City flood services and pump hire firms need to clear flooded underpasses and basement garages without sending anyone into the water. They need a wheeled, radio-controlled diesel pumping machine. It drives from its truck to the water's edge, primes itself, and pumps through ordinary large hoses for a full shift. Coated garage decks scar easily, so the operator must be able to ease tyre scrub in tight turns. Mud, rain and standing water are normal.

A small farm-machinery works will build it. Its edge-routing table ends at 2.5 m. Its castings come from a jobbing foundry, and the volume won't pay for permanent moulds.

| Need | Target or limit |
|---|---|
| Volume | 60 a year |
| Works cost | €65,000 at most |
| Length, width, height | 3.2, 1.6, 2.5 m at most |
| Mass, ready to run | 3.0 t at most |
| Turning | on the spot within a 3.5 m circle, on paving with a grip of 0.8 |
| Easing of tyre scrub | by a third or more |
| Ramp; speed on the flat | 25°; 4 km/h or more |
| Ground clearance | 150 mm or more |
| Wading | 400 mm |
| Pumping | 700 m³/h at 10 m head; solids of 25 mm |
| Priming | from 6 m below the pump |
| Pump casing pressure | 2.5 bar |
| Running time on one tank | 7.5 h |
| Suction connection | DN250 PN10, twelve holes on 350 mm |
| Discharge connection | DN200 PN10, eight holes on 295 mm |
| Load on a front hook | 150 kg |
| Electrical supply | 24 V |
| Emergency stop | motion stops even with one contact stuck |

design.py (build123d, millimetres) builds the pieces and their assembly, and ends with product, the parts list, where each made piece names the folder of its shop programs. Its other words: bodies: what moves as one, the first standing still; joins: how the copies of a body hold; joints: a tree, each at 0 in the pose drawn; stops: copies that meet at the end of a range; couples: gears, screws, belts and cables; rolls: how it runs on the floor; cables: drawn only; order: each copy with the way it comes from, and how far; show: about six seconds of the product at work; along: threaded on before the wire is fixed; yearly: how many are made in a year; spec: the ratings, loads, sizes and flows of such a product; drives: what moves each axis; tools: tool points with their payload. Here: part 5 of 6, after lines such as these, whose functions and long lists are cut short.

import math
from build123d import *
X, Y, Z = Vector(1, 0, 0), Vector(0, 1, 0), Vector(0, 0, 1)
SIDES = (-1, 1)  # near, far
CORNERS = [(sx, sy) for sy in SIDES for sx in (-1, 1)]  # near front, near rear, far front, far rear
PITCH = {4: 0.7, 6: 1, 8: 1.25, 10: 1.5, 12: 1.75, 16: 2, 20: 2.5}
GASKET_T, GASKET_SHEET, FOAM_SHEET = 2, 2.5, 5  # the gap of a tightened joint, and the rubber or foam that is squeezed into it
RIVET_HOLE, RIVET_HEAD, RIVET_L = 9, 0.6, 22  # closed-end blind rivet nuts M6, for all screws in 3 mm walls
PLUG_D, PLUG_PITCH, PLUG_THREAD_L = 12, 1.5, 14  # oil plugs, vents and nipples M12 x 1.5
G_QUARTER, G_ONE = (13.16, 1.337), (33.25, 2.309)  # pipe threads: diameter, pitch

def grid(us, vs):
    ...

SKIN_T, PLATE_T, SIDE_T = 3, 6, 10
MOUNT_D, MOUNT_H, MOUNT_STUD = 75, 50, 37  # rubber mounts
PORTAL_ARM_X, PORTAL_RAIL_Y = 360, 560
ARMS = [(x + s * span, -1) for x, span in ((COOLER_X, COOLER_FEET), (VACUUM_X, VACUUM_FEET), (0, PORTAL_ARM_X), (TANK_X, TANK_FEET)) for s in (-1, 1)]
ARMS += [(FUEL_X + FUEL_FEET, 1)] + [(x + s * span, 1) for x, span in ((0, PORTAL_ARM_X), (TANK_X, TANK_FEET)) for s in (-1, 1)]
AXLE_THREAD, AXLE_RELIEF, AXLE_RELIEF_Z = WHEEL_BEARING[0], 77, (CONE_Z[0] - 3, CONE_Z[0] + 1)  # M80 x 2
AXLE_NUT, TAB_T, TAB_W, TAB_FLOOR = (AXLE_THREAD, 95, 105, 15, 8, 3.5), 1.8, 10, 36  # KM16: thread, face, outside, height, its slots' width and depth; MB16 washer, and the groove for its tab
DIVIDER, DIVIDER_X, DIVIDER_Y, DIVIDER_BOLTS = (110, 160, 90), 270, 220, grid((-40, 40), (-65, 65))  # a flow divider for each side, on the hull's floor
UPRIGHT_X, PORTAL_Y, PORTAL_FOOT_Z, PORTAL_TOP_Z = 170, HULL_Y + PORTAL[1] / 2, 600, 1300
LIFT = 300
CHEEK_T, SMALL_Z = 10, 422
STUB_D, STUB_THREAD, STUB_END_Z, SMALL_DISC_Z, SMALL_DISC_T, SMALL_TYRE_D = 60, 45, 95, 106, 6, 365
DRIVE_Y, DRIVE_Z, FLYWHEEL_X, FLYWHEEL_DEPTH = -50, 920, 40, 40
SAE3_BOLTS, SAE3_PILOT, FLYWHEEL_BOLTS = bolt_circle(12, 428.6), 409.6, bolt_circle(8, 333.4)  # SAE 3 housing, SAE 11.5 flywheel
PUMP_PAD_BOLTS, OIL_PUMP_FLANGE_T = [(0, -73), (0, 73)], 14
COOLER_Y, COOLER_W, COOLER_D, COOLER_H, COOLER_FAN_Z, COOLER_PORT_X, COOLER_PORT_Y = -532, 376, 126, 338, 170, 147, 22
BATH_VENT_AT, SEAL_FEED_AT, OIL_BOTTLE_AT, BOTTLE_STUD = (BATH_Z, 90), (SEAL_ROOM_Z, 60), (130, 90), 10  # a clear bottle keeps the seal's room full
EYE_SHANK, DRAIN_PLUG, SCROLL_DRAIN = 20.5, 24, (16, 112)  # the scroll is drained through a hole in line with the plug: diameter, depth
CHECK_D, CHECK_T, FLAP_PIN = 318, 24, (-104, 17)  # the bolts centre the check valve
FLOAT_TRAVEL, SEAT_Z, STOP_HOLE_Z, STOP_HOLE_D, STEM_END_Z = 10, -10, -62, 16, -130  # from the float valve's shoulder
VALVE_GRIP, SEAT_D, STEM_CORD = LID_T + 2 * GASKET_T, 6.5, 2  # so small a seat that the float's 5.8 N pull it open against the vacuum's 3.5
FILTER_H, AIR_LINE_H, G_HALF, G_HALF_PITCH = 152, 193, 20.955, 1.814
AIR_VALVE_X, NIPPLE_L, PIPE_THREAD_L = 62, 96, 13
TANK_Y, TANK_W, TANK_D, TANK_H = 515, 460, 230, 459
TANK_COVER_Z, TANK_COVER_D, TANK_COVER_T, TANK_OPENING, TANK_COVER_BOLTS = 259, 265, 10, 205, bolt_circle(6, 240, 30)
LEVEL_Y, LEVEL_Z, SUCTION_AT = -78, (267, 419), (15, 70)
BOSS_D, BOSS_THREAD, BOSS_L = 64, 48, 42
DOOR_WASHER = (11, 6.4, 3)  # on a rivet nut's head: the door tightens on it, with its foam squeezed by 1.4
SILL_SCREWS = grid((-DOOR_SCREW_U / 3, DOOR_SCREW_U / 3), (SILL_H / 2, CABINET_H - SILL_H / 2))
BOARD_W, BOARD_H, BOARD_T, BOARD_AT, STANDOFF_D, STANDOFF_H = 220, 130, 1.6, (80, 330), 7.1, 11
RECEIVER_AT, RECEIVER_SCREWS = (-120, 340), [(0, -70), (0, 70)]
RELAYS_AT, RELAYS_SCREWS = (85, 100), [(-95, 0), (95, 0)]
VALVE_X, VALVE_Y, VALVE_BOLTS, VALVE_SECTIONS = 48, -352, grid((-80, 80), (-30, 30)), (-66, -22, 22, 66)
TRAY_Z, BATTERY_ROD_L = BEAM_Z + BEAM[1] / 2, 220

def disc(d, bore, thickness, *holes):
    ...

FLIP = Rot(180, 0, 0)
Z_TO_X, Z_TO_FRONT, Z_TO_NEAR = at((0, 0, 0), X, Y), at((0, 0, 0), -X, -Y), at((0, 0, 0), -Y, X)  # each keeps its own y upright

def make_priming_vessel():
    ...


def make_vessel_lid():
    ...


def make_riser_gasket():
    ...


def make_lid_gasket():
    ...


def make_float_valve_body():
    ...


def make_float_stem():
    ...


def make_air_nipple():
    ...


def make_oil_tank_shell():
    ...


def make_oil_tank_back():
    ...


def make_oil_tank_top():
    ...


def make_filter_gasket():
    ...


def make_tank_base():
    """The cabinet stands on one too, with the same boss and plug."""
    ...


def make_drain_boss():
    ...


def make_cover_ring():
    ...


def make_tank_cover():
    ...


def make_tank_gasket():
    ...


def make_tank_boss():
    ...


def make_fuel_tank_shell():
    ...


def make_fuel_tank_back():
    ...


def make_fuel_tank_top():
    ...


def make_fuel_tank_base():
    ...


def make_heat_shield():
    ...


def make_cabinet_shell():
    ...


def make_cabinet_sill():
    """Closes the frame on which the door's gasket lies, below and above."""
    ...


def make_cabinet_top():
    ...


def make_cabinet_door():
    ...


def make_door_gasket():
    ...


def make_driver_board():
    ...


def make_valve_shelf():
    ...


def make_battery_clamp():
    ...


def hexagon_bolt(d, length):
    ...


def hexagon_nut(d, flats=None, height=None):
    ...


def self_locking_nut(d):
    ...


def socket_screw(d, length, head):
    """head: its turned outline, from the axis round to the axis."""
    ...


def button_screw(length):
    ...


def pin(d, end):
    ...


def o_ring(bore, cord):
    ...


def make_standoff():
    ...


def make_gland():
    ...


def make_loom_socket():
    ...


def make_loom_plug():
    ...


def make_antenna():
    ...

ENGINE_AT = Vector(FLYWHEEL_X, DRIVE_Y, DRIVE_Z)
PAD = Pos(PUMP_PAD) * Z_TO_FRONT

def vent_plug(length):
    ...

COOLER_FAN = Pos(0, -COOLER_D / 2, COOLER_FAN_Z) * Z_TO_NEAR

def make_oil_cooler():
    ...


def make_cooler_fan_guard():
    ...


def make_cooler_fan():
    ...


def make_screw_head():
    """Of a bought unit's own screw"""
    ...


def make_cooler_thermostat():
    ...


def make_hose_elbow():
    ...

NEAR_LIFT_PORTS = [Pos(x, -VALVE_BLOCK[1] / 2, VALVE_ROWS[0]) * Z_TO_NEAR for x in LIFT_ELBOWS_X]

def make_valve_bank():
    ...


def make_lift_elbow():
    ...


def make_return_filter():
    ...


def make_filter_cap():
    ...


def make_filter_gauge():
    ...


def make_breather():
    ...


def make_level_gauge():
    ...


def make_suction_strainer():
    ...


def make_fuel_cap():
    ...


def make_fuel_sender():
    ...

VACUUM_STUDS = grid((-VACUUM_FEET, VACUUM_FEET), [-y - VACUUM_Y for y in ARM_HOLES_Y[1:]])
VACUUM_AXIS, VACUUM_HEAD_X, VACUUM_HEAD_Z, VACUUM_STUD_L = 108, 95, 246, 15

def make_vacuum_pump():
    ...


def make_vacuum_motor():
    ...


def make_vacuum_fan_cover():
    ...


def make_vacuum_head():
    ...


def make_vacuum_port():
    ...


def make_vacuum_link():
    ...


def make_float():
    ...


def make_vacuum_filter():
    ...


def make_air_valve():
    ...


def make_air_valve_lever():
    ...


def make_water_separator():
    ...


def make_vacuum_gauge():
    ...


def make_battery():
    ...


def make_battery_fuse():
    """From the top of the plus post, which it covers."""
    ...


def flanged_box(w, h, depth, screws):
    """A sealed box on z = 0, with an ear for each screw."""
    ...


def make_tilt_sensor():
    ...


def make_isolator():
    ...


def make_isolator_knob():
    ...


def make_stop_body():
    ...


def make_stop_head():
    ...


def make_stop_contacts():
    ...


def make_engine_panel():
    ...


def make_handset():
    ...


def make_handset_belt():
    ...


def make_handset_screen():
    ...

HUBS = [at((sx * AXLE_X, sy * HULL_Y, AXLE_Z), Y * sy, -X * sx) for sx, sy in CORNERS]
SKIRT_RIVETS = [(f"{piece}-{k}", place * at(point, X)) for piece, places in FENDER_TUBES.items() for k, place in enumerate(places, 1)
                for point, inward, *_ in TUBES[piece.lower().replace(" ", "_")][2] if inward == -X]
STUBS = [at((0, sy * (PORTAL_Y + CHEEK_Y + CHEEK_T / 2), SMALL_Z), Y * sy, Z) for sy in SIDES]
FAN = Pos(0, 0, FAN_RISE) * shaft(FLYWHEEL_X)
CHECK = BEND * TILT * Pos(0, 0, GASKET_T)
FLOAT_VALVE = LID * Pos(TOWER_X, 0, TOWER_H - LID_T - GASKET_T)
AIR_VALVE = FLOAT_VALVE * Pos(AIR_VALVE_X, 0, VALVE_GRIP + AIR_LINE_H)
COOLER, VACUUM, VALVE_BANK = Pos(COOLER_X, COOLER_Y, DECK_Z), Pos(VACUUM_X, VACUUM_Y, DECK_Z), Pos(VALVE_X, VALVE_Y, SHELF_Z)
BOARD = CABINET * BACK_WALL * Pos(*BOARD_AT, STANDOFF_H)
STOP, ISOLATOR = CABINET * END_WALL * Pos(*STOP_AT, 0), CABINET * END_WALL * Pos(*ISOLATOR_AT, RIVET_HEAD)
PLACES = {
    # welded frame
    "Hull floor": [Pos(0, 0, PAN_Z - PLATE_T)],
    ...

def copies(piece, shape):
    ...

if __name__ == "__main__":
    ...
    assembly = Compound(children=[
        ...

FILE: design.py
        *copies("Riser gasket", make_riser_gasket()),  # Riser gasket
        *copies("Priming vessel", make_priming_vessel()),  # Priming vessel
        *copies("Vessel plug", hexagon_bolt(10, 8)),  # Vessel plug
        *copies("Vessel bolt", hexagon_bolt(10, 40)),  # Vessel bolt
        *copies("Lid gasket", make_lid_gasket()),  # Lid gasket
        *copies("Vessel lid", make_vessel_lid()),  # Vessel lid
        *copies("Lid bolt", hexagon_bolt(8, 35)),  # Lid bolt
        *copies("Float valve body", make_float_valve_body()),  # Float valve body
        *copies("Float stem", make_float_stem()),  # Float stem
        *copies("Stem O-ring", o_ring(5, STEM_CORD)),  # Stem O-ring
        *copies("Stop pin", pin(4, 34)),  # Stop pin
        *copies("Float", make_float()),  # Float
        *copies("Sealing washer", disc(36, 24, GASKET_SHEET)),  # Sealing washer
        *copies("Vacuum filter", make_vacuum_filter()),  # Vacuum filter
        *copies("Air valve", make_air_valve()),  # Air valve
        *copies("Air valve lever", make_air_valve_lever()),  # Air valve lever
        *copies("Air nipple", make_air_nipple()),  # Air nipple
        *copies("Water separator", make_water_separator()),  # Water separator
        *copies("Gauge ring", disc(18, 14.2, 1.5)),  # Gauge ring
        *copies("Vacuum gauge", make_vacuum_gauge()),  # Vacuum gauge
        *copies("Vacuum pump", make_vacuum_pump()),  # Vacuum pump
        *copies("Vacuum motor", make_vacuum_motor()),  # Vacuum motor
        *copies("Vacuum fan cover", make_vacuum_fan_cover()),  # Vacuum fan cover
        *copies("Vacuum head", make_vacuum_head()),  # Vacuum head
        *copies("Vacuum link", make_vacuum_link()),  # Vacuum link
        *copies("Vacuum screw head", make_screw_head()),  # Vacuum screw head
        *copies("Vacuum port", make_vacuum_port()),  # Vacuum port
        *copies("Tank base", make_tank_base()),  # Tank base
        *copies("Oil tank shell", make_oil_tank_shell()),  # Oil tank shell
        *copies("Oil tank back", make_oil_tank_back()),  # Oil tank back
        *copies("Oil tank top", make_oil_tank_top()),  # Oil tank top
        *copies("Cover ring", make_cover_ring()),  # Cover ring
        *copies("Tank gasket", make_tank_gasket()),  # Tank gasket
        *copies("Tank cover", make_tank_cover()),  # Tank cover
        *copies("Tank bolt ring", disc(12, 8.2, 1)),  # Tank bolt ring
        *copies("Tank cover bolt", hexagon_bolt(8, 25)),  # Tank cover bolt
        *copies("Drain boss", make_drain_boss()),  # Drain boss
        *copies("Tank boss", make_tank_boss()),  # Tank boss
        *copies("Strainer ring", disc(55, 48.3, 2)),  # Strainer ring
        *copies("Suction strainer", make_suction_strainer()),  # Suction strainer
        *copies("Level washer", disc(20, 10, GASKET_SHEET)),  # Level washer
        *copies("Level gauge", make_level_gauge()),  # Level gauge
        *copies("Banjo screw", hexagon_bolt(10, 30)),  # Banjo screw
        *copies("Banjo nut", hexagon_nut(10, height=5)),  # Banjo nut
        *copies("Filter gasket", make_filter_gasket()),  # Filter gasket
        *copies("Return filter", make_return_filter()),  # Return filter
        *copies("Filter cap", make_filter_cap()),  # Filter cap
        *copies("Filter gauge", make_filter_gauge()),  # Filter gauge
        *copies("Filter bolt", hexagon_bolt(8, 25)),  # Filter bolt
        *copies("Breather", make_breather()),  # Breather
        *copies("Fuel tank base", make_fuel_tank_base()),  # Fuel tank base
        *copies("Fuel tank shell", make_fuel_tank_shell()),  # Fuel tank shell
        *copies("Fuel tank back", make_fuel_tank_back()),  # Fuel tank back
        *copies("Fuel tank top", make_fuel_tank_top()),  # Fuel tank top
        *copies("Heat shield", make_heat_shield()),  # Heat shield
        *copies("Fuel cap", make_fuel_cap()),  # Fuel cap
        *copies("Sender washer", disc(41, 30, GASKET_SHEET)),  # Sender washer
        *copies("Fuel sender", make_fuel_sender()),  # Fuel sender
        *copies("Oil cooler", make_oil_cooler()),  # Oil cooler
        *copies("Cooler fan guard", make_cooler_fan_guard()),  # Cooler fan guard
        *copies("Cooler fan", make_cooler_fan()),  # Cooler fan
        *copies("Cooler screw head", make_screw_head()),  # Cooler screw head
        *copies("Cooler thermostat", make_cooler_thermostat()),  # Cooler thermostat
        *copies("Hose elbow", make_hose_elbow()),  # Hose elbow
        *copies("Deck bolt", hexagon_bolt(8, 20)),  # Deck bolt
        *copies("Deck nut", self_locking_nut(8)),  # Deck nut
        *copies("Valve shelf", make_valve_shelf()),  # Valve shelf
        *copies("Shelf bolt", hexagon_bolt(10, 30)),  # Shelf bolt
        *copies("Shelf nut", self_locking_nut(10)),  # Shelf nut
        *copies("Valve bank", make_valve_bank()),  # Valve bank
        *copies("Valve bolt", hexagon_bolt(8, 25)),  # Valve bolt
        *copies("Lift elbow", make_lift_elbow()),  # Lift elbow
        *copies("Battery", make_battery()),  # Battery
        *copies("Battery clamp", make_battery_clamp()),  # Battery clamp
        *copies("Battery rod", pin(8, -BATTERY_ROD_L)),  # Battery rod
        *copies("Battery nut", self_locking_nut(8)),  # Battery nut
        *copies("Battery fuse", make_battery_fuse()),  # Battery fuse
        *copies("Cabinet shell", make_cabinet_shell()),  # Cabinet shell
        *copies("Cabinet top", make_cabinet_top()),  # Cabinet top
        *copies("Cabinet sill", make_cabinet_sill()),  # Cabinet sill
        *copies("Door gasket", make_door_gasket()),  # Door gasket
        *copies("Door washer", disc(*DOOR_WASHER)),  # Door washer
        *copies("Cabinet door", make_cabinet_door()),  # Cabinet door
        *copies("Door screw", button_screw(25)),  # Door screw
        *copies("Standoff", make_standoff()),  # Standoff
        *copies("Driver board", make_driver_board()),  # Driver board
        *copies("Tilt sensor", make_tilt_sensor()),  # Tilt sensor
        *copies("Board screw", socket_screw(4, 8, [(0, 0), (7, 0), (7, 4, 0.4), (0, 4)])),  # Board screw
        *copies("Radio receiver", flanged_box(130, 110, 55, RECEIVER_SCREWS)),  # Radio receiver
        *copies("Relay box", flanged_box(160, 120, 75, RELAYS_SCREWS)),  # Relay box
        *copies("Isolator", make_isolator()),  # Isolator
        *copies("Isolator knob", make_isolator_knob()),  # Isolator knob
        *copies("Engine panel", make_engine_panel()),  # Engine panel
        *copies("Box screw", button_screw(20)),  # Box screw
        *copies("Panel screw", button_screw(10)),  # Panel screw
        *copies("Stop body", make_stop_body()),  # Stop body
        *copies("Stop head", make_stop_head()),  # Stop head
        *copies("Stop contacts", make_stop_contacts()),  # Stop contacts
        *copies("Gland", make_gland()),  # Gland
        *copies("Gland nut", hexagon_nut(25, 30, 3.5)),  # Gland nut
        *copies("Loom socket", make_loom_socket()),  # Loom socket
        *copies("Loom plug", make_loom_plug()),  # Loom plug
        *copies("Cabinet vent", vent_plug(10)),  # Cabinet vent
        *copies("Antenna", make_antenna()),  # Antenna
        *copies("Bulkhead nut", hexagon_nut(PLUG_D, 17, 5)),  # Bulkhead nut
        *copies("Handset", make_handset()),  # Handset
        *copies("Handset belt", make_handset_belt()),  # Handset belt
        *copies("Handset screen", make_handset_screen()),  # Handset screen
    ])


# ================================================================ the product
def named(piece, *numbers):
    """Some copies of a piece, or all of them."""
    return [f"{piece}-{k}" for k in numbers or range(1, len(PLACES[piece]) + 1)]


def share(k, of, *pieces):
    """The copies that belong to the k-th of so many equal units."""
    return [name for piece in pieces for n in [len(PLACES[piece]) // of] for name in named(piece)[(k - 1) * n:k * n]]


def every(*pieces):
    return share(1, 1, *pieces)


def xyz(vector):
    return [round(c, 4) + 0.0 for c in Vector(vector)]


def spot(place, *point):
    return xyz((place * Pos(*point)).position)


def way(place, local=Z):
    return xyz((place * Pos(local)).position - place.position)


def place_of(name):
    piece, k = name.rsplit("-", 1)
    return PLACES[piece][int(k) - 1]


def thread(male, d, start, end, pitch=None):
    start, end = ((0, 0, p) if isinstance(p, (int, float)) else p for p in (start, end))
    return {"male": male, "d": d, "pitch": pitch or PITCH[d], "from": xyz(start), "to": xyz(end)}


def nuts(points, d, depth, place=Location(), pitch=None):
    """Inside threads that go down from z = 0 of a place."""
    return [thread(False, d, spot(place, u, v, 0), spot(place, u, v, -depth), pitch) for u, v in points]


def made(material, finish, *pieces):
    return {piece: {"folder": piece.lower().replace(" ", "_"), "material": material, "finish": finish} for piece in pieces}


def bought(name, finish, material, grams, *threads, **words):
    return {"bought": name, "finish": finish, "material": material, "grams": grams, **({"threads": list(threads)} if threads else {}), **words}


def standard(size, *pieces, finish="zinc steel"):
    return {piece: {"bought": size, **({} if size.startswith("ORING") else {"finish": finish})} for piece in pieces}


def wetted(size, *pieces):
    return standard(size, *pieces, finish="stainless steel")


S235, S355, IRON, ALLOY, STAINLESS = "mild steel S235", "structural steel S355", "cast iron", "aluminium A356", "stainless steel 304"
BLACK, SILVER, WHITE, RED, BLUE = "#161718 paint", "#b9bcbf paint", "#e9eae6 paint", "#c8202c paint", "#1f6fa8 paint"
ORANGE, YELLOW, ZINC, RUBBER, PLASTIC = "#f06a1c paint", "#f5a012 paint", "zinc steel", "black rubber", "black plastic"

MOTOR = "orbital wheel motor 800 cm3, 200 bar, spigot 160, splined shaft 2 1/8 inch 16T, with inner drain and spring-applied wet brake"
HUB_SEAL, MIDDLE_SEAL = "cassette hub seal 100 x 130 x 12 for mud and water", "cassette hub seal 56 x 80 x 13 for mud and water"
CYLINDER = "double-acting hydraulic cylinder 50/30 x 300 with stop tube, 776 between its pins when closed, 210 bar"
POWER_UNIT = "four-cylinder turbo diesel engine 55 kW at 1500 rpm, SAE 3 / 11.5, with 24 V starter and alternator, and lagged manifold, turbine and silencer"
RADIATOR = "radiator and charge air cooler pack for a 55 kW diesel"
CLUTCH = "electromagnetic multi-plate clutch 630 N m, standing coil 24 V 55 W, bore 40 with keyway"
OIL_COOLER = "air-blast oil cooler 120 l/min with fan motor 24 V 100 W and thermostat"
PRIMER = "twin-head oil-free piston vacuum pump 24 V 550 W"
WHEEL, MIDDLE_WHEEL = "loader wheel, tyre 10-16.5 on an eight-stud rim", "solid rubber wheel 365 x 138 on a six-bolt rim"
CHECK_VALVE, BALL_VALVE, SEAL = "wafer swing check valve 318 x 24, bore 176, PN10, with NBR seat", "ball valve G1/2", "mechanical seal 45, silicon carbide, NBR bellows"
STOP_BUTTON, MAIN_SWITCH = "emergency stop button 22 mm, two NC contacts 10 A", "battery isolator switch 24 V 300 A"
RADIO_SET, TANK_FILTER = "radio handset IP65 with two joysticks, stop button, screen and belt", "tank-top return filter 160 l/min"

# Screws and studs without a self-locking nut go in with thread locker; pipe threads, plugs and screws in a tank's or the cabinet's top with thread sealant; the joins leave both out
PIECES = {
    **made(S355, BLACK, "Hull floor", "Hull side", "Axle bulkhead", "Cylinder lug", "Carriage cheek", "Hitch bracket", "Hitch ear", "Hitch cheek", "Hitch hook", "Hitch stay", "Guide sleeve", "Sleeve flange", "Stub axle"),
    **made(S355, BLACK, "Cross member", "Pump bearer", "Engine rail", "Portal upright", "Portal beam", "Hitch bar", "Hitch leg", "Hitch rafter", "Hitch head"),
    **made(S235, BLACK, "Hull end", "Floor hatch", "Battery tray", "Beam cap", "Upright foot", "Hitch cap", "Skirt end", "Skirt middle", "Fender panel", "Valve shelf", "Battery clamp", "Exhaust stack"),
    **made(S235, BLACK, "Fender arm", "End arm", "Tank arm", "Portal rail", "Fender rail", "Corner post", "Skirt stub", "Skirt hanger"),
    **made(S235, BLACK, "Tank base", "Oil tank shell", "Oil tank back", "Oil tank top", "Cover ring", "Tank boss", "Drain boss", "Fuel tank base", "Fuel tank shell", "Fuel tank back", "Fuel tank top"),
    **made(S235, BLACK, "Heat shield", "Cabinet shell", "Cabinet top", "Cabinet sill", "Cabinet door"),
    **made(S355, "chrome", "Lift leg"),
    **made(S235, SILVER, "Inspection cover"),
    **made("ductile iron", BLACK, "Wheel housing"),
    **made("steel C45", BLACK, "Middle hub"),
    **made("steel C45", ZINC, "Clevis pin"),
    **made("steel C45", "steel", "Bearing spacer", "Middle spacer"),
    **made("alloy steel 42CrMo4", "steel", "Axle"),
    **made("phosphor bronze", "phosphor bronze", "Guide bush"),
    **made(STAINLESS, "stainless steel", "Charge pipe", "Boost pipe", "Pump shaft", "Impeller washer", "Float stem", "Air nipple"),
    **made(IRON, SILVER, "Bearing carrier", "Casing cover", "Pump casing", "Suction chamber"),
    **made(IRON, "cast iron", "Impeller", "Wear plate"),
    **made(ALLOY, SILVER, "Bell housing", "Discharge bend", "Priming vessel", "Vessel lid"),
    **made("aluminium 6061-T6", WHITE, "Tank cover"),
    **made("brass C360", "brass", "Float valve body"),
    **made("rubber NBR", RUBBER, "Casing gasket", "Discharge gasket", "Check gasket", "Inspection gasket", "Riser gasket", "Lid gasket", "Tank gasket", "Filter gasket"),
    **made("foam", RUBBER, "Door gasket"),  # closed cells
    **made("acrylic", "white plastic", "Sign plate"),
    **made("FR4", "green plastic", "Driver board"),
    **standard("ISO4017 M8x20", "Deck bolt", "Divider bolt"), **standard("ISO4017 M8x25", "Valve bolt", "Filter bolt", "Tank cover bolt"), **standard("ISO4017 M8x35", "Lid bolt"), **standard("ROD M8x220", "Battery rod"),
    **standard("ISO4017 M10x25", "Inspection bolt"), **standard("ISO4017 M10x30", "Shelf bolt", "Coupling bolt"), **standard("ISO4017 M10x35", "Bell bolt"), **standard("ISO4017 M10x40", "Carrier bolt"),
    **standard("ISO4017 M12x25", "Middle wheel bolt"), **standard("ISO4017 M12x30", "Housing bolt"), **standard("ISO4017 M12x35", "Cover bolt", "Oil pump bolt"), **standard("ISO4762 M12x30", "Sleeve screw"),
    **standard("ISO4017 M12x85", "Check valve bolt"), **standard("ISO4017 M16x50", "Wheel stud", "Motor bolt"), **standard("ISO4017 M20x50", "Discharge bolt"), **standard("ROD M12x55", "Casing stud"),
    **wetted("ISO4017 M10x40", "Wet bolt", "Vessel bolt"), **wetted("ISO4017 M16x40", "Impeller bolt"), **wetted("ISO4762 M8x40", "Wear plate screw"),
    **standard("ISO7040 M8", "Deck nut", "Battery nut"), **standard("ISO7040 M10", "Shelf nut"), **standard("ISO7040 M12", "Foot nut", "Mount nut", "Casing nut", "Check valve nut"),
    **standard("ISO4032 M16", "Wheel nut", finish="blackened steel"), **standard("ISO4035 M10x1", "Banjo nut"),
    **standard("ISO7380 M6x20", "Skirt screw", "Box screw"), **standard("ISO7380 M6x25", "Door screw"), **standard("ISO7380 M6x10", "Hatch screw", "Panel screw"), **standard("ISO4762 M4x8", "Board screw"),
    **standard("ORING 155x3", "Motor O-ring"), **standard("ORING 111x2.5", "Bell O-ring"), **standard("ORING 94x2.5", "Cover O-ring"), **standard("ORING 5x2", "Stem O-ring"),
    "Axle nut": bought("slotted lock nut DIN 981 KM16, M80x2", "steel", "steel C45", 400, thread(False, AXLE_THREAD, 0, AXLE_NUT[3], 2)),
    "Tab washer": bought("tab washer DIN 5406 MB16", "steel", "steel DC01", 46),
    "Shim pack": bought("shim rings DIN 988 80 x 100, picked to suit, 1 mm in all", "steel", "spring steel", 22),
    "Rivet nut": bought("blind rivet nut M6, closed end, reduced head, sheet 0.5-3", ZINC, "cold-heading steel C10C", 5.5, thread(False, 6, -7.4, 3 - RIVET_L)),
    "Stop pin": bought("grooved pin ISO 8740 4 x 34", "stainless steel", STAINLESS, 3.4),  # drawn without its grooves
    "Grease nipple": bought("cone-headed lubricating nipple M8x1", ZINC, S235, 4.4, thread(True, 8, 0, -5.5, 1)),
    "Door washer": bought("spacer washer 6.4 x 11 x 3", ZINC, S235, 1.5),
    "Tank bolt ring": bought("flat sealing ring DIN 7603 8 x 12 x 1", "copper", "copper", 0.5),
    "Wet bolt ring": bought("flat sealing ring DIN 7603 10 x 14 x 1", "copper", "copper", 0.6),
    "Gauge ring": bought("flat sealing ring DIN 7603 14 x 18 x 1.5", "copper", "copper", 1.3),
    "Strainer ring": bought("flat sealing ring DIN 7603 48 x 55 x 2", "copper", "copper", 10),
    "Level washer": bought("rubber sealing washer 10 x 20 x 2.5", RUBBER, "rubber NBR", 0.7),
    "Sealing washer": bought("rubber sealing washer 24 x 36 x 2.5", RUBBER, "rubber NBR", 1.8),
    "Sender washer": bought("rubber sealing washer 30 x 41 x 2.5", RUBBER, "rubber NBR", 1.9),
    "Leg wiper": bought("rod wiper 80 x 90 x 7", RUBBER, "rubber NBR", 12),
    "Spring clip": bought("R-clip DIN 11024, 4 mm, for pins of 20 to 25", ZINC, "spring steel", 18, flexible=True),
    "Wheel bearing cup": bought("taper roller bearing 32016", "steel", "bearing steel 100Cr6", 380),
    "Wheel bearing cone": bought("taper roller bearing 32016", "steel", "bearing steel 100Cr6", 890),
    "Wheel seal": bought(HUB_SEAL, RUBBER, "rubber NBR", 120),
    "Wheel seal sleeve": bought(HUB_SEAL, "stainless steel", STAINLESS, 90),
    "Wheel motor": bought(MOTOR, BLACK, IRON, 45000),
    "Wheel motor shaft": bought(MOTOR, "steel", "alloy steel 42CrMo4", 4900),
    "Flow divider": bought("flow divider and combiner 50:50, 60 l/min, 210 bar, in a manifold with make-up valves", "aluminium", "aluminium 6061-T6", 5500, *nuts(DIVIDER_BOLTS, 8, 17, FLIP)),
    "Rim": bought(WHEEL, YELLOW, S235, 17000),
    "Tyre": bought(WHEEL, RUBBER, "rubber NR", 26000),
    "Cylinder barrel": bought(CYLINDER, BLACK, S355, 6800),
    "Cylinder rod": bought(CYLINDER, "chrome", "steel C45", 4600),
    "Middle bearing cup": bought("taper roller bearing 32010", "steel", "bearing steel 100Cr6", 120),
    "Middle bearing cone": bought("taper roller bearing 32010", "steel", "bearing steel 100Cr6", 250),
    "Middle shim pack": bought("shim rings DIN 988 50 x 62, picked to suit, 1 mm in all", "steel", "spring steel", 8),
    "Middle seal": bought(MIDDLE_SEAL, RUBBER, "rubber NBR", 65),
    "Middle seal sleeve": bought(MIDDLE_SEAL, "stainless steel", STAINLESS, 50),
    "Lock nut": bought("self-locking slotted nut M45x1.5", ZINC, "steel C45", 115, thread(False, STUB_THREAD, 0, 10, 1.5)),
    "Hub plug": bought("end cap 80 x 8 with a steel face", "steel", "rubber NBR", 45),
    "Middle rim": bought(MIDDLE_WHEEL, "#d3d5d6 paint", S235, 8500),
    "Middle tyre": bought(MIDDLE_WHEEL, RUBBER, "rubber NR", 7500),
    "Rubber mount": bought("rubber buffer mount 75 x 50 M12, hard, 70 Shore A, two studs 37 mm", RUBBER, S235, 490,
                           thread(True, 12, 0, -MOUNT_STUD), thread(True, 12, MOUNT_H, MOUNT_H + MOUNT_STUD)),
    "Engine": bought(POWER_UNIT, BLUE, IRON, 315000, *nuts(SAE3_BOLTS, 10, 22, Z_TO_X), *nuts(PUMP_PAD_BOLTS, 12, 25, PAD)),
    "Crankshaft": bought(POWER_UNIT, "steel", "alloy steel 42CrMo4", 72000, *nuts(FLYWHEEL_BOLTS, 10, 22, Pos(0, 0, -FLYWHEEL_DEPTH))),
    "Engine fan": bought(POWER_UNIT, PLASTIC, "PA6-GF30", 3500),
    "Fan belt": bought(POWER_UNIT, RUBBER, "rubber CR", 100),
    "Belt guard": bought(POWER_UNIT, BLACK, "steel DC01", 2800),
    "Fuel filter": bought(POWER_UNIT, WHITE, "steel DC01", 500),
    "Silencer": bought(POWER_UNIT, BLACK, "steel DC01", 7000),
    "Air cleaner": bought(POWER_UNIT, BLACK, "steel DC01", 8000),
    "Stack clamp": bought("butt-joint band clamp 48 x 40", ZINC, S235, 58),
    "Charge sleeve": bought("silicone hump hose 51 x 95", "#d8402e plastic", "silicone", 120),
    "Sleeve clamp": bought("band clamp 64", "stainless steel", STAINLESS, 30),
    "Radiator": bought(RADIATOR, BLACK, "aluminium 3003-H14", 52000),
    "Charge air tank": bought(RADIATOR, "aluminium", "aluminium 3003-H14", 1000),
    "Radiator cap": bought(RADIATOR, "brass", "brass C260", 90),
    "Radiator stud": bought(RADIATOR, ZINC, S235, 6),
    "Fan side guard": bought(RADIATOR, BLACK, "steel DC01", 870),
    "Radiator guard": bought(RADIATOR, BLACK, S235, 4000),
    "Coolant bottle": bought(RADIATOR, "white plastic", "HDPE", 900),
    "Oil pump": bought("tandem gear pump 2 x 40 cm3, 200 bar, SAE B-B with 1 inch 15T shaft", BLACK, IRON, 16000),
    "Coupling": bought("rubber flywheel coupling SAE 11.5, 630 N m, plug-in, for six pins", BLACK, IRON, 13000),
    "Clutch drum": bought(CLUTCH, "steel", "steel C45", 7000),
    "Clutch rotor": bought(CLUTCH, "steel", "steel C45", 12000),
    "Clutch coil": bought(CLUTCH, ZINC, S235, 4500),
    "Clutch circlip": bought("shaft circlip DIN 471 40 x 1.75, groove 37.5 x 1.85", "blackened steel", "spring steel", 6, flexible=True),
    "Clutch grommet": bought("push-in rubber grommet for a 12 mm hole and a 5 mm cable", RUBBER, "rubber NBR", 2),
    "Bath vent": bought("gear case breather M12x1.5", "brass", "brass C360", 25, thread(True, PLUG_D, 0, -10, PLUG_PITCH)),
    "Oil nipple": bought("swivel elbow hose nipple M12x1.5", "brass", "brass C360", 30, thread(True, PLUG_D, 0, -9, PLUG_PITCH)),
    "Oil bottle": bought("clear vented oil reservoir 0.25 l on a stud M10", "#d9c98a plastic", "PA6", 160, thread(True, 10, 0, -BOTTLE_STUD)),
    **{piece: bought("taper screw plug DIN 906 M12x1.5", ZINC, S235, 7, thread(True, PLUG_D, 0, -10, PLUG_PITCH)) for piece in ("Screw plug", "Hub oil plug", "Middle oil plug")},
    "Drain plug": bought("taper screw plug DIN 906 M24x1.5", "stainless steel", STAINLESS, 33, thread(True, DRAIN_PLUG, 0, -12, 1.5)),
    "Vessel plug": bought("hexagon head taper plug M10x1", "stainless steel", STAINLESS, 15, thread(True, 10, 0, -8, 1)),
    "Ball bearing outer": bought("ball bearing 6310", "steel", "bearing steel 100Cr6", 500),
    "Ball bearing inner": bought("ball bearing 6310", "steel", "bearing steel 100Cr6", 570),
    "Pump oil seal": bought("shaft seal 50 x 72 x 8", RUBBER, "rubber NBR", 28),
    "Coupling key": bought("parallel key DIN 6885 A 12 x 8 x 80", "steel", "steel C45", 58),
    "Impeller key": bought("parallel key DIN 6885 A 12 x 8 x 56", "stainless steel", "stainless steel 420", 40),
    "Seal seat": bought(SEAL, RUBBER, "rubber NBR", 70),
    "Seal bellows": bought(SEAL, RUBBER, "rubber NBR", 140),
    "Eye bolt": bought("eye bolt DIN 580 M12", ZINC, S235, 180, thread(True, 12, 0, -EYE_SHANK)),
    "Check valve": bought(CHECK_VALVE, "stainless steel", STAINLESS, 8200),
    "Check flap": bought(CHECK_VALVE, "stainless steel", STAINLESS, 2000),
    "Float": bought("hollow stainless float 90 x 190, wall 1, M8", "stainless steel", STAINLESS, 410, thread(False, 8, 0, -16)),

    "Vacuum filter": bought("vacuum line filter M24x2 to G1/2", WHITE, "aluminium A380", 1300, thread(False, 24, 0, 22, 2),
                            thread(True, G_HALF, (AIR_VALVE_X - 30, 0, AIR_LINE_H), (AIR_VALVE_X - 30 + PIPE_THREAD_L, 0, AIR_LINE_H), G_HALF_PITCH)),
    "Air valve": bought(BALL_VALVE, "nickel", "brass CW617N", 220, *[t for end in (Z_TO_X, Z_TO_FRONT) for t in nuts([(0, 0)], G_HALF, PIPE_THREAD_L, end * Pos(0, 0, 30), G_HALF_PITCH)]),
    "Air valve lever": bought(BALL_VALVE, "stainless steel", STAINLESS, 70),
    "Water separator": bought("water separator G1/2 with drain", WHITE, "aluminium A380", 550, *nuts([(0, 0)], G_HALF, PIPE_THREAD_L, Z_TO_FRONT * Pos(0, 0, 32), G_HALF_PITCH)),
    "Vacuum gauge": bought("vacuum gauge 76, -1 to 0 bar, G1/4", WHITE, STAINLESS, 250, thread(True, G_QUARTER[0], 0, -12, G_QUARTER[1])),
    "Vacuum pump": bought(PRIMER, "aluminium", "aluminium A380", 4500, *[thread(True, 8, (x, y, 0), (x, y, -VACUUM_STUD_L)) for x, y in VACUUM_STUDS]),
    "Vacuum motor": bought(PRIMER, BLACK, "steel DC01", 5500),
    "Vacuum fan cover": bought(PRIMER, PLASTIC, "ABS", 90),
    "Vacuum head": bought(PRIMER, BLACK, "aluminium A380", 550),
    "Vacuum link": bought(PRIMER, "aluminium", "aluminium 6063-T6", 40),
    "Vacuum screw head": bought(PRIMER, ZINC, S235, 3),
    "Vacuum port": bought(PRIMER, "brass", "brass C360", 35),
    "Suction strainer": bought("suction strainer with hose elbow M48x2, 130 l/min", ZINC, S235, 1100, thread(True, BOSS_THREAD, BOSS_L, BOSS_L - 16, 2)),
    "Level gauge": bought("oil level gauge, 152 between screws, with seals under their heads", WHITE, "aluminium A380", 190),
    "Banjo screw": bought("hollow screw M10x1 x 30", ZINC, S235, 25, thread(True, 10, 0, -30, 1)),
    "Return filter": bought(TANK_FILTER, "aluminium", "aluminium A380", 3000),
    "Filter cap": bought(TANK_FILTER, RED, "aluminium A380", 500),
    "Filter gauge": bought(TANK_FILTER, "stainless steel", STAINLESS, 110),
    "Breather": bought("tank breather M24x2", "chrome", "steel DC01", 220, thread(True, 24, 0, -14, 2)),
    "Fuel cap": bought("vented fuel cap M48x2 with seal", PLASTIC, "PA6", 90, thread(True, BOSS_THREAD, BOSS_L, BOSS_L - 14, 2)),
    "Fuel sender": bought("fuel level sender with suction and return pipes, M30x2, 750 long", "stainless steel", STAINLESS, 700, thread(True, 30, 0, -14, 2)),
    "Oil cooler": bought(OIL_COOLER, ORANGE, "aluminium 3003-H14", 11000, *nuts(grid((-COOLER_PORT_X, COOLER_PORT_X), [COOLER_PORT_Y]), G_ONE[0], 20, Pos(0, 0, COOLER_H), G_ONE[1])),
    "Cooler fan guard": bought(OIL_COOLER, PLASTIC, "PP", 1700),
    "Cooler fan": bought(OIL_COOLER, PLASTIC, "PA6-GF30", 350),
    "Cooler screw head": bought(OIL_COOLER, ZINC, S235, 3),
    "Cooler thermostat": bought(OIL_COOLER, "#7a6450 plastic", "PA6", 60),
    "Hose elbow": bought("hose elbow G1 with ferrule", ZINC, S235, 650, thread(True, G_ONE[0], 0, -16, G_ONE[1])),
    "Valve bank": bought("proportional valve bank, four spools, eight coils 24 V 30 W, with relief, brake, counterbalance, lift reducing and load-holding valves, tow bypass and hand pump", BLACK, IRON, 29000,
                         *nuts(VALVE_BOLTS, 8, 24, FLIP), *[t for port in NEAR_LIFT_PORTS for t in nuts([(0, 0)], G_QUARTER[0], 14, port, G_QUARTER[1])]),
    "Lift elbow": bought("swivel hose elbow G1/4 with ferrule", ZINC, S235, 90, thread(True, G_QUARTER[0], 0, -11, G_QUARTER[1])),
    "Battery": bought("lead-acid starter battery 12 V 60 Ah", PLASTIC, "PP", 15000),
    "Standoff": bought("self-clinching standoff M4 x 14, blind", ZINC, S235, 4, thread(False, 4, STANDOFF_H, STANDOFF_H - 8)),
    "Tilt sensor": bought("three-axis tilt sensor for a circuit board, 5 V", PLASTIC, "PA6", 1),
    "Battery fuse": bought("twin battery post fuse 32 V, 200 A and 80 A, with clamp and cover", "red plastic", "PA6", 110),
    "Radio receiver": bought("radio receiver 433 MHz, 24 V 3 W, serial link and antenna socket", "grey plastic", "ABS", 500),
    "Relay box": bought("fuse and relay box 24 V 100 A, with relays for starter, vacuum pump and fan", PLASTIC, "PA6", 1200),
    "Isolator": bought(MAIN_SWITCH, PLASTIC, "PA6", 280),
    "Isolator knob": bought(MAIN_SWITCH, "red plastic", "PA6", 40),
    "Engine panel": bought("engine instrument panel 24 V 5 W on a stand", PLASTIC, "ABS", 1100),
    "Stop body": bought(STOP_BUTTON, "yellow plastic", "PA6", 10, thread(True, 22, -SKIN_T, -20, 1.5)),
    "Stop head": bought(STOP_BUTTON, "red plastic", "PA6", 18),
    "Stop contacts": bought(STOP_BUTTON, PLASTIC, "PA6", 35, thread(False, 22, -SKIN_T, -20, 1.5)),
    "Gland": bought("cable gland M25x1.5", PLASTIC, "PA6", 18, thread(True, 25, 0, -12, 1.5)),  # its seal is picked to suit its cable
    "Loom socket": bought("bulkhead socket M23, 19 poles of 8 A, keyed, IP67, M25x1.5", "nickel", "brass C360", 70, thread(True, 25, 0, -12, 1.5), thread(True, 23, 8, 22, 1)),
    "Loom plug": bought("cable plug M23, 19 poles of 8 A, keyed, IP67", "nickel", "brass C360", 110, thread(False, 23, 10, 22, 1)),
    "Cabinet vent": bought("membrane vent M12x1.5, IP68", PLASTIC, "PA6", 4, thread(True, PLUG_D, 0, -10, PLUG_PITCH)),
    "Antenna": bought("whip antenna 433 MHz with sealed roof stud M12x1.5", PLASTIC, "PA6", 70, thread(True, PLUG_D, 0, -16, PLUG_PITCH)),
    "Bulkhead nut": bought("lock nut M12x1.5", "nickel", "brass C360", 5, thread(False, PLUG_D, 0, 5, PLUG_PITCH)),
    "Gland nut": bought("lock nut M25x1.5", "nickel", "brass C360", 7, thread(False, 25, 0, 3.5, 1.5)),
    "Handset": bought(RADIO_SET, "#d42a44 plastic", "ABS", 1800),
    "Handset belt": bought(RADIO_SET, PLASTIC, "PA6", 150),
    "Handset screen": bought(RADIO_SET, PLASTIC, "ABS", 600),
}
PIECES["Float valve body"]["threads"] = [thread(True, 24, VALVE_GRIP, VALVE_GRIP + 18, 2)]

# ---------------------------------------------------------------- bodies and joints
WHEELS = ["near front wheel", "near rear wheel", "far front wheel", "far rear wheel"]
LIFTS, MIDDLE_WHEELS = ["near lift", "far lift"], ["near middle wheel", "far middle wheel"]
BODIES = {
    "frame": every("Hull floor"),
    **{wheel: share(k, 4, "Axle", "Bearing spacer", "Shim pack", "Wheel bearing cone", "Wheel seal sleeve", "Tab washer", "Axle nut", "Wheel stud", "Wheel nut", "Rim", "Tyre", "Wheel motor shaft") for k, wheel in enumerate(WHEELS, 1)},
    **{lift: share(k, 2, "Carriage cheek", "Lift leg", "Stub axle", "Cylinder rod", "Middle bearing cone", "Middle spacer", "Middle shim pack", "Middle seal sleeve", "Lock nut") + named("Clevis pin", 2 * k - 1, 2 * k) + named("Spring clip", 2 * k - 1, 2 * k) for k, lift in enumerate(LIFTS, 1)},
    **{wheel: share(k, 2, "Middle hub", "Middle bearing cup", "Middle seal", "Middle oil plug", "Hub plug", "Middle rim", "Middle tyre", "Middle wheel bolt") for k, wheel in enumerate(MIDDLE_WHEELS, 1)},
    "pump": every("Crankshaft", "Coupling", "Coupling bolt", "Clutch drum", "Clutch rotor", "Clutch circlip", "Coupling key", "Pump shaft", "Ball bearing inner", "Seal bellows", "Impeller key", "Impeller", "Impeller washer", "Impeller bolt"),
    "engine fan": every("Engine fan"),
    "cooler fan": every("Cooler fan"),
    "float": every("Float stem", "Stem O-ring", "Stop pin", "Float"),
    "check flap": every("Check flap"),
    "air valve": every("Air valve lever"),
    "isolator": every("Isolator knob"),
    "stop button": every("Stop head"),
}


def joint(name, kind, at, axis, on="frame", **words):
    return {"name": name, "type": kind, "on": on, "moves": name, "at": xyz(at), "axis": xyz(axis), **words}


JOINTS = [
    *[joint(wheel, "hinge", hub.position, -Y) for wheel, hub in zip(WHEELS, HUBS)],
    *[joint(lift, "slide", (0, sy * PORTAL_Y, SMALL_Z), -Z, range=[0, LIFT]) for lift, sy in zip(LIFTS, SIDES)],
    *[joint(wheel, "hinge", stub.position, -Y, lift) for wheel, lift, stub in zip(MIDDLE_WHEELS, LIFTS, STUBS)],
    joint("pump", "hinge", ENGINE_AT, X),
    joint("engine fan", "hinge", FAN.position, X),
    joint("cooler fan", "hinge", (COOLER * COOLER_FAN).position, -Y),
    joint("float", "slide", FLOAT_VALVE.position, Z, range=[0, FLOAT_TRAVEL], holds_by="load"),
    joint("check flap", "hinge", spot(CHECK, FLAP_PIN[0], 0, FLAP_PIN[1]), way(CHECK, -Y), range=[0, 50], holds_by="load"),
    joint("air valve", "hinge", AIR_VALVE.position, Z, range=[0, 90], holds_by=every("Air valve lever", "Air valve")),
    joint("isolator", "hinge", ISOLATOR.position, way(ISOLATOR), range=[0, 90], holds_by=every("Isolator knob", "Isolator")),
    joint("stop button", "slide", STOP.position, way(STOP, -Z), range=[0, 5], holds_by=every("Stop head", "Stop body")),
]
DRIVES = [
    # 800 cm3 a turn at 160 bar, 200 at the relief valve; a side's 54 l/min is halved by its flow divider, so a wheel in the air doesn't rob the other
    # a pivot turn takes 1800 N m a wheel on paving with a grip of 0.8
    *[{"joint": wheel, "by": share(k, 4, "Wheel motor", "Wheel motor shaft"), "rated": 1830, "peak": 2290, "speed": 202, "brake": True} for k, wheel in enumerate(WHEELS, 1)],
    # two pistons of 50, lowered through a reducing valve at 16 bar that relieves at 20: a middle wheel follows the ground, and can't jack the driven ones off it
    # the controller lifts them on slopes over 4 degrees, where the driven wheels need the weight
    *[{"joint": lift, "by": [f"Cylinder barrel-{2 * k - 1}", f"Cylinder rod-{2 * k - 1}"], "rated": 6200, "peak": 7800, "speed": 40, "brake": True} for k, lift in enumerate(LIFTS, 1)],
    # 55 kW at 1500 rpm; the impeller takes up to 49 kW, for 700 m3/h at 10 m, and the oil pump up to 45: the controller opens the clutch before it drives, and closes it at idle speed
    {"joint": "pump", "by": every("Engine", "Crankshaft"), "rated": 350, "peak": 385, "speed": 9000},
    {"joint": "cooler fan", "by": every("Cooler fan guard", "Cooler fan"), "rated": 0.4, "peak": 0.8, "speed": 14400},
]


# ---------------------------------------------------------------- joins: all welds are MIG seams
def joined(kind, firsts, seconds):
    """Shares the first copies out evenly among the second."""
    return [[name, seconds[k * len(seconds) // len(firsts)], kind] for k, name in enumerate(firsts)]


def by_side(names, targets):
    """Welds each copy to the target on its own side of the robot."""
    return [[name, targets[place_of(name).position.Y > 0], "weld"] for name in names]


HULL_SIDES = every("Hull side")
FRAME_RIVETS, BOX_RIVETS = every("Rivet nut")[:len(SKIRT_RIVETS)], every("Rivet nut")[len(SKIRT_RIVETS):]
JOINS = [
    *[[name, side, "weld"] for name in every("Hull floor", "Hull end", "Axle bulkhead", "Cross member", "Pump bearer") for side in HULL_SIDES],
    *joined("weld", every("Hull end", "Axle bulkhead"), every("Hull floor")),
    *[[rail, name, "weld"] for rail in every("Engine rail") for name in named("Cross member", 1, 2) + named("Hull end", 1)],
    *joined("weld", every("Battery tray") * 2, named("Cross member", 2, 3)),
    *by_side(every("Fender arm", "End arm", "Tank arm", "Portal upright"), HULL_SIDES),
    *by_side(every("Portal upright", "Beam cap"), every("Portal beam")),
    *joined("weld", every("Cylinder lug"), every("Beam cap")),
    *joined("weld", every("Upright foot"), every("Portal upright")),
    *joined("weld", every("Sleeve flange"), every("Guide sleeve")),
    *by_side(every("Fender arm", "Tank arm", "Corner post", "Skirt hanger") + named("End arm", 1, 2, 3), every("Fender rail")),
    *by_side([f"Fender arm-{k}" for k, (x, sy) in enumerate(ARMS, 1) if abs(x) == PORTAL_ARM_X], every("Portal rail")),
    *joined("weld", named("End arm", 4, 5, 6, 7), every("Corner post")),
    *joined("weld", every("Skirt stub"), every("Corner post")),
    *joined("weld", every("Hitch bracket") + named("Hitch ear", 1, 2), named("Hull end", 1)),
    *[[stay, name, "weld"] for stay in every("Hitch stay") for name in named("Hull end", 1) + named("Cross member", 1)],
    *joined("weld", every("Hitch leg", "Hitch head"), every("Hitch bar")),
    *joined("weld", every("Hitch rafter"), every("Hitch leg")),
    *joined("weld", every("Hitch cheek"), every("Hitch leg")),
    *joined("weld", every("Hitch rafter", "Hitch cap") + named("Hitch ear", 3, 4), every("Hitch head")),
    *joined("weld", every("Hitch hook"), every("Hitch cap")),
    *[[name, cheek, "weld"] for k in (1, 2) for name in share(k, 2, "Lift leg", "Stub axle") for cheek in share(k, 2, "Carriage cheek")],
    *joined("weld", every("Oil tank back", "Oil tank top", "Cover ring") + named("Tank base", 1) + named("Tank boss", 1), every("Oil tank shell")),
    *joined("weld", every("Oil tank top") + named("Tank base", 1), every("Oil tank back")),
    *joined("weld", every("Fuel tank back", "Fuel tank top", "Fuel tank base", "Heat shield"), every("Fuel tank shell")),
    *joined("weld", every("Fuel tank top", "Fuel tank base"), every("Fuel tank back")),
    *joined("weld", named("Tank boss", 2), every("Fuel tank top")),
    *joined("weld", every("Drain boss"), named("Tank base", 1) + every("Fuel tank base") + named("Tank base", 2)),
    *joined("weld", every("Cabinet top", "Cabinet sill") + named("Tank base", 2), every("Cabinet shell")),
    *joined("weld", every("Cabinet sill"), named("Tank base", 2) + every("Cabinet top")),
    *joined("crimp", FRAME_RIVETS, [tube for tube, place in SKIRT_RIVETS]),  # a rivet nut is set by pulling its neck into a fold
    *joined("crimp", BOX_RIVETS[:-len(SILL_SCREWS)], every("Cabinet shell")),
    *joined("crimp", BOX_RIVETS[-len(SILL_SCREWS):], every("Cabinet sill")),
    *joined("crimp", every("Standoff"), every("Cabinet shell")),  # clinched: the sheet is pressed into a groove under the head, which isn't drawn
    *joined("press", named("Guide bush", 1, 2, 3, 4), every("Guide sleeve")),
    *joined("press", named("Guide bush", 5, 6, 7, 8), every("Guide sleeve")),
    *joined("press", every("Leg wiper"), every("Guide sleeve")),
    *[join for piece, seat in (("Wheel bearing cup", "Wheel housing"), ("Wheel seal", "Wheel housing"), ("Wheel seal sleeve", "Axle"), ("Wheel bearing cone", "Axle"), ("Middle bearing cup", "Middle hub"),
                               ("Middle seal", "Middle hub"), ("Middle seal sleeve", "Stub axle"),
                               ("Hub plug", "Middle hub"), ("Ball bearing inner", "Pump shaft"), ("Seal seat", "Casing cover"), ("Seal bellows", "Pump shaft"), ("Stop pin", "Float stem"))
      for join in joined("press", every(piece), every(seat))],
    *joined("press", every("Pump oil seal"), every("Bell housing", "Bearing carrier")),
    *joined("clamp", every("Stack clamp") * 2, every("Exhaust stack", "Silencer")),
    *joined("clamp", every("Sleeve clamp"), every("Charge sleeve")),
    *joined("press", every("Charge sleeve") * 2, every("Engine", "Charge air tank", "Engine", "Radiator", "Charge pipe", "Charge pipe", "Boost pipe", "Boost pipe")),  # stretched over the stubs, and held there by the band clamps
    ["Battery fuse-1", "Battery-1", "clamp"],
    ["Sign plate-1", "Fender panel-1", "glue"],
    ["Tilt sensor-1", "Driver board-1", "glue"],  # soldered
    ["Handset-1", "Fuel tank top-1", "rests"],
]


# ---------------------------------------------------------------- order of assembly: the frame stands on trestles until its wheels are on
def put(names, source=Z, travel=300, **words):
    return [{"put": names, "from": xyz(source), "travel": travel, **words}]


def each(names, source=Z, travel=300):
    return [step for name in names for step in put([name], source, travel)]


def fit(names, local=Z, travel=100):
    """Copies that each come in along an axis of their own."""
    sources = {}
    for name in names:
        sources.setdefault(tuple(way(place_of(name), local)), []).append(name)
    return [step for source, same in sources.items() for step in put(same, source, travel)]


def carry(names, *moves):
    """Straight moves, told from the place outward."""
    return [{"put": names, "path": [xyz(move) for move in moves]}]


def round_about(names, back, out=500):
    """Bolts and nuts of one circle, each brought in from outside the circle and then along its axis."""
    middle = sum((place_of(name).position for name in names), Vector()) / len(names)
    return [step for name in names for step in carry([name], Vector(way(place_of(name))) * back, (place_of(name).position - middle).normalized() * out)]


def singly(names, travel):
    return [step for name in names for step in fit([name], Z, travel)]


def group(name, *steps):
    return [{"group": name, "steps": [step for some in steps for step in some]}]


def first(*names):
    return [{"put": list(names)}]


def sideways(names, travel=400):
    """From the side of the robot on which each copy stands."""
    return [step for sy in SIDES for same in [[name for name in names if place_of(name).position.Y * sy > 0]] if same for step in put(same, Y * sy, travel)]


def pinned(*numbers):
    return fit(named("Clevis pin", *numbers), Z, 130) + fit(named("Spring clip", *numbers), Y, 160)


def portal(k):
    return group(f"portal {k}", first(f"Portal beam-{k}"), fit(share(k, 2, "Beam cap")), fit(share(k, 2, "Cylinder lug"), X), put(share(k, 2, "Portal upright"), -Z), put(share(k, 2, "Upright foot"), -Z))


def sleeve_unit(k):
    """Bushes and wiper are pressed in after welding and painting."""
    return group(f"sleeve {k}", first(f"Guide sleeve-{k}"), put([f"Sleeve flange-{k}"], -Z, 150), put([f"Guide bush-{k + 4}"], Z, 80), each([f"Guide bush-{k}", f"Leg wiper-{k}"], -Z, 80),
                 fit([f"Grease nipple-{k}"], Z, 30))


def hub_unit(k):
    """A tube from the inside backs the outer cone while the axle is pressed through it."""
    out = Vector(way(HUBS[k - 1]))
    inner, outer = ([f"Wheel bearing cup-{n}", f"Wheel bearing cone-{n}"] for n in (2 * k - 1, 2 * k))
    return group(f"axle {k}", first(f"Axle-{k}"), put(share(k, 4, "Wheel stud"), -out, 80)) + group(
        f"hub unit {k}", first(f"Wheel housing-{k}"), put(outer, out, 90), put(share(k, 4, "Wheel seal", "Wheel seal sleeve"), out, 60), put([f"@axle {k}"], out, 170),
        each(share(k, 4, "Bearing spacer", "Shim pack"), -out, 130), put(inner, -out, 90), each(share(k, 4, "Tab washer", "Axle nut"), -out, 60), fit(share(k, 4, "Hub oil plug"), Z, 40))


def carriage(k):
    out, (front, back) = Y * SIDES[k - 1], share(k, 2, "Carriage cheek")[::-1]
    return group(f"carriage {k}", first(back), put(share(k, 2, "Lift leg"), out, 200), put([front], out, 100), put([f"Stub axle-{k}"], out, 250),
                 *[put(share(n, 4, "Cylinder barrel", "Cylinder rod"), Z, 150) for n in (2 * k - 1, 2 * k)], pinned(2 * k - 1, 2 * k))


def middle_hub(k):
    out = Y * SIDES[k - 1]
    inner, outer = ([f"Middle bearing cup-{n}", f"Middle bearing cone-{n}"] for n in (2 * k - 1, 2 * k))
    return [*group(f"middle hub {k}", first(f"Middle hub-{k}"), put(inner, -out, 60), put(share(k, 2, "Middle seal", "Middle seal sleeve"), -out, 40),
                   each(share(k, 2, "Middle spacer", "Middle shim pack"), out, 80), put(outer, out, 60), fit([f"Middle oil plug-{k}"], Z, 40)), *put([f"@middle hub {k}"], out, 200),
            *fit([f"Lock nut-{k}"]), *fit([f"Hub plug-{k}"]), *put(share(k, 2, "Middle rim", "Middle tyre"), out, 250), *fit(share(k, 2, "Middle wheel bolt"))]


def unit(name):
    """All copies that are parts of one bought unit."""
    return every(*[piece for piece, entry in PIECES.items() if entry.get("bought") == name])


def ball_bearing(k):
    return share(k, 2, "Ball bearing outer", "Ball bearing inner")


FRAME_STEPS = [
    *first("Hull floor-1"), *fit(every("Hull end"), X), *put(named("Cross member", 5) + every("Axle bulkhead")), *sideways(HULL_SIDES), *put(named("Cross member", 1, 2, 3, 4) + every("Pump bearer"), Z, 400),
    *put(every("Engine rail", "Hitch stay", "Battery tray")), *portal(1), *put(["@portal 1"], -Y), *portal(2), *put(["@portal 2"], Y), *sideways(every("Fender arm", "End arm", "Tank arm")), *put(every("Portal rail"), Z, 500),
    *sideways(every("Fender rail")), *sideways(every("Corner post", "Skirt hanger")), *fit(every("Skirt stub"), X), *put(every("Hitch bracket") + named("Hitch ear", 1, 2), -X),
    *fit(FRAME_RIVETS, Z, 40),
]


def motor(k):
    """Comes down between the engine rails, and is then pushed out into its axle; with the engine in, it is changed through the floor hatch."""
    (sx, sy), parts = CORNERS[k - 1], share(k, 4, "Wheel motor", "Wheel motor shaft")
    moves = [Y * (228 if sy < 0 else -328), *([Z * 20, X * 70] if sx > 0 else []), Z * 600]
    return group(f"motor {k}", first(*parts), fit([f"Motor O-ring-{k}"])) + carry([f"@motor {k}"], *moves)


def inside_hull(piece):
    """The bolts of each hub come down in the hull's middle."""
    return [step for k, (sx, sy) in enumerate(CORNERS, 1) for step in carry(share(k, 4, piece), -Y * sy * 330, X * 40, Z * 700)]


WHEEL_STEPS = [
    *[step for k in range(1, 5) for step in hub_unit(k) + put([f"@hub unit {k}"], way(HUBS[k - 1]), 400)], *inside_hull("Housing bolt"),
    *[step for k in (3, 4, 1, 2) for step in motor(k)], *inside_hull("Motor bolt"),
    *[step for name, sy in zip(every("Flow divider"), SIDES) for step in carry([name], Z * 20, -Y * sy * DIVIDER_Y, Z * 700)], *fit(every("Divider bolt"), Z, 40),
]
LIFT_STEPS = [
    *[step for k in range(1, 5) for step in sleeve_unit(k) + put([f"@sleeve {k}"], -Z, 700)], *fit(every("Sleeve screw")),
    *[step for k in (1, 2) for step in carriage(k) + put([f"@carriage {k}"], -Z, 900) + middle_hub(k)], *pinned(5, 6, 7, 8),
]
PUMP_STEPS = [
    *group("rotor", first("Pump shaft-1"), put(ball_bearing(1), -X, 350), put(ball_bearing(2), X, 200)),
    *group("bell", first("Bell housing-1"), put(named("Pump oil seal", 1), X, 40), fit(every("Clutch grommet"), Z, 40)),
    *group("cover", first("Casing cover-1"), put(every("Seal seat"), X, 60)),
    *group("cartridge", first("Bearing carrier-1"), put(named("Pump oil seal", 2), X, 60), put(["@rotor"], -X, 450), put(every("Bell O-ring"), -X, 320), put(["@bell"], -X, 320), fit(every("Carrier bolt"), Z, 50),
           fit(every("Coupling key"), Z, 30), put(unit(CLUTCH), -X, 300), put(every("Clutch circlip"), -X, 120), fit(every("Screw plug", "Bath vent", "Oil nipple", "Oil bottle"), Z, 40),
           put(every("Cover O-ring"), X, 200), put(["@cover"], X, 200), fit(every("Wet bolt ring")), fit(every("Wet bolt")),
           put(every("Seal bellows"), X, 120),
           fit(every("Impeller key"), Z, 30), put(every("Impeller"), X, 150), put(every("Impeller washer"), X, 120), fit(every("Impeller bolt"))),
    *group("chamber", first("Suction chamber-1"), put(every("Wear plate"), -X, 80), fit(every("Wear plate screw")), fit(every("Inspection gasket")), fit(every("Inspection cover")), fit(every("Inspection bolt"))),
    *group("casing", first("Pump casing-1"), fit(every("Casing stud")), fit(every("Eye bolt")), fit(named("Drain plug", 1)), fit(named("Rubber mount", 9, 10))),
    *group("charge air", first("Charge pipe-1"), put(named("Charge sleeve", 1), X, 80), put(named("Charge sleeve", 2), -X, 80), put(named("Sleeve clamp", 1, 2), X, 130), put(named("Sleeve clamp", 3, 4), -X, 130)),
    *group("boost", first("Boost pipe-1"), put(named("Charge sleeve", 3), X, 80), put(named("Charge sleeve", 4), -X, 80), put(named("Sleeve clamp", 5, 6), X, 130), put(named("Sleeve clamp", 7, 8), -X, 130)),
    # engine, pump and radiator are lowered in together, from one spreader
    *group("power pack", first(*unit(POWER_UNIT)), carry(every("Oil pump"), -X * 12, -Y * 400), singly(every("Oil pump bolt"), 50), carry(["@charge air"], -X * 50, -Y * 400), carry(["@boost"], -X * 50, Y * 400),
           put(unit(RADIATOR), -X, 400), fit(every("Stack clamp")), fit(every("Exhaust stack"), Y),
           put(every("Coupling"), X, 200), fit(every("Coupling bolt"), Z, 200), put(["@cartridge"], X, 250), fit(every("Bell bolt"), Z, 50), put(named("Casing gasket", 1), X, 300), put(["@casing"], X, 350),
           round_about(every("Cover bolt"), 50), put(named("Casing gasket", 2), X, 100), put(["@chamber"], X, 150), [step for name in every("Casing nut") for step in carry([name], X * 18, Y * (400 if place_of(name).position.Y > DRIVE_Y else -400))]),
    *each(every("Battery"), Z, 800), *put(every("Battery clamp"), Z, 800), *fit(every("Battery rod"), Z, 250),
    *carry(named("Battery nut", 1, 2), -Z * 30, -Y * 250, Z * 800), *fit(named("Battery nut", 3, 4)), *fit(every("Battery fuse")),
    *fit(named("Rubber mount", *range(1, 9))), *[step for k, sy in enumerate(SIDES) for step in carry(every("Mount nut")[4 * k:4 * k + 4], -Z * 100, -Y * sy * 70, Z * 600)],
    *put(["@power pack"], Z, 900), *[step for k, sy in enumerate(SIDES, 1) for step in carry(share(k, 2, "Foot nut"), Z * 30, Y * (150 if sy > 0 else -90), Z * 1200)],
    *carry(named("Mount nut", 9, 10), -Z * 100, (-290, -50, 0), Z * 1500),
    *group("discharge", first("Discharge bend-1"), fit(named("Check gasket", 1)), put(unit(CHECK_VALVE), way(CHECK), 100), fit(named("Check gasket", 2)), put(named("Discharge bend", 2), way(CHECK), 100),
           round_about(every("Check valve bolt"), 87), round_about(every("Check valve nut"), 20)),
    *fit(every("Discharge gasket")), *put(["@discharge"]), *round_about(every("Discharge bolt"), 52, 250),
    *group("float valve", first("Float stem-1"), fit(every("Stem O-ring")), fit(every("Float valve body"), Z, 150), fit(every("Stop pin"), Z, 50), fit(every("Float"), -Z, 50), fit(named("Sealing washer", 1))),
    *group("lid", first("Vessel lid-1"), put(["@float valve"], -Z, 200), fit(named("Sealing washer", 2)), fit(every("Vacuum filter")), put(unit(BALL_VALVE), X, 50), put(every("Air nipple"), X, 50), put(every("Water separator"), X, 50),
           fit(every("Gauge ring"), Z, 50), fit(every("Vacuum gauge"), Z, 50)),
    *fit(every("Riser gasket")), *fit(every("Priming vessel"), Z, 600), *fit(every("Vessel bolt"), Z, 400), *fit(every("Vessel plug"), Z, 30), *fit(every("Lid gasket")), *put(["@lid"], Z, 300), *singly(every("Lid bolt"), 50),
]
DECK_STEPS = [
    *group("valves", first("Valve bank-1"), put(every("Valve shelf"), -Z), fit(every("Valve bolt"))),
    *put(["@valves"], Z, 900), *fit(every("Shelf bolt"), Z, 50), *carry(named("Shelf nut", 2), Y * 30, X * 230, Z * 1500), *carry(named("Shelf nut", 1), Y * 30, X * 350, Z * 1500), *fit(every("Lift elbow"), Z, 200),
    *group("oil tank", first("Oil tank shell-1"), put(every("Cover ring"), Y), put(every("Oil tank back"), Y), put(named("Tank base", 1), -Z), put(every("Oil tank top")), fit(named("Tank boss", 1) + named("Drain boss", 1)),
           fit(named("Drain plug", 2)), fit(every("Level washer")), fit(every("Level gauge")), fit(every("Banjo screw")),
           *[carry([name], X * (TANK_W / 2 - 10), Z * (TANK_COVER_Z - z), -Y * 300) for name, z in zip(every("Banjo nut"), LEVEL_Z)], fit(every("Strainer ring")), fit(every("Suction strainer"), Z, 250),
           fit(every("Tank gasket")), fit(every("Tank cover")), fit(every("Tank bolt ring")), fit(every("Tank cover bolt")),
           fit(every("Filter gasket")), put(unit(TANK_FILTER)), fit(every("Filter bolt"), Z, 40), fit(named("Sealing washer", 3)), fit(every("Breather"))),
    *group("fuel tank", first("Fuel tank shell-1"), put(every("Fuel tank back"), Y), put(every("Fuel tank base"), -Z), put(every("Fuel tank top")), fit(named("Tank boss", 2) + named("Drain boss", 2)),
           put(every("Heat shield"), (X - Y).normalized()), fit(named("Drain plug", 3)), fit(every("Fuel cap")), fit(every("Sender washer")), fit(every("Fuel sender"), Z, 800)),
    *group("board", first("Driver board-1"), fit(every("Tilt sensor"), Z, 40)),
    *group("cabinet", first("Cabinet shell-1"), fit(every("Standoff"), -Z, 30), put(named("Tank base", 2), -Z), put(every("Cabinet top")), fit(every("Cabinet sill")), fit(BOX_RIVETS, Z, 250),
           fit(named("Drain boss", 3)), fit(named("Drain plug", 4)), fit(every("Gland", "Loom socket", "Cabinet vent", "Antenna")), fit(every("Gland nut")[:-1] + named("Bulkhead nut", 1), Z, 250),
           carry(every("Gland nut")[-1:] + named("Bulkhead nut", 2), -Z * 50, Y * 250), put(["@board"], way(BOARD), 250),
           fit(every("Board screw"), Z, 250), fit(every("Radio receiver", "Relay box"), Z, 250), put(unit(MAIN_SWITCH), X), put(every("Engine panel")), fit(every("Box screw"), Z, 250), singly(every("Panel screw"), 20),
           put(every("Stop body", "Stop head"), X), put(every("Stop contacts"), -X, 40), fit(every("Door gasket")), fit(every("Door washer")), fit(every("Cabinet door")), fit(every("Door screw"))),
    *put(["@oil tank"], Z, 700), *carry(["@fuel tank"], Z * 30, Y * 700), *carry(["@cabinet"], Z * 30, Y * 700), *fit(every("Loom plug"), Z, 40),
    *put(unit(OIL_COOLER), Z, 700), *fit(every("Hose elbow")), *put(unit(PRIMER), Z, 700), *singly(every("Deck bolt"), 55), *singly(every("Deck nut"), 45),
]
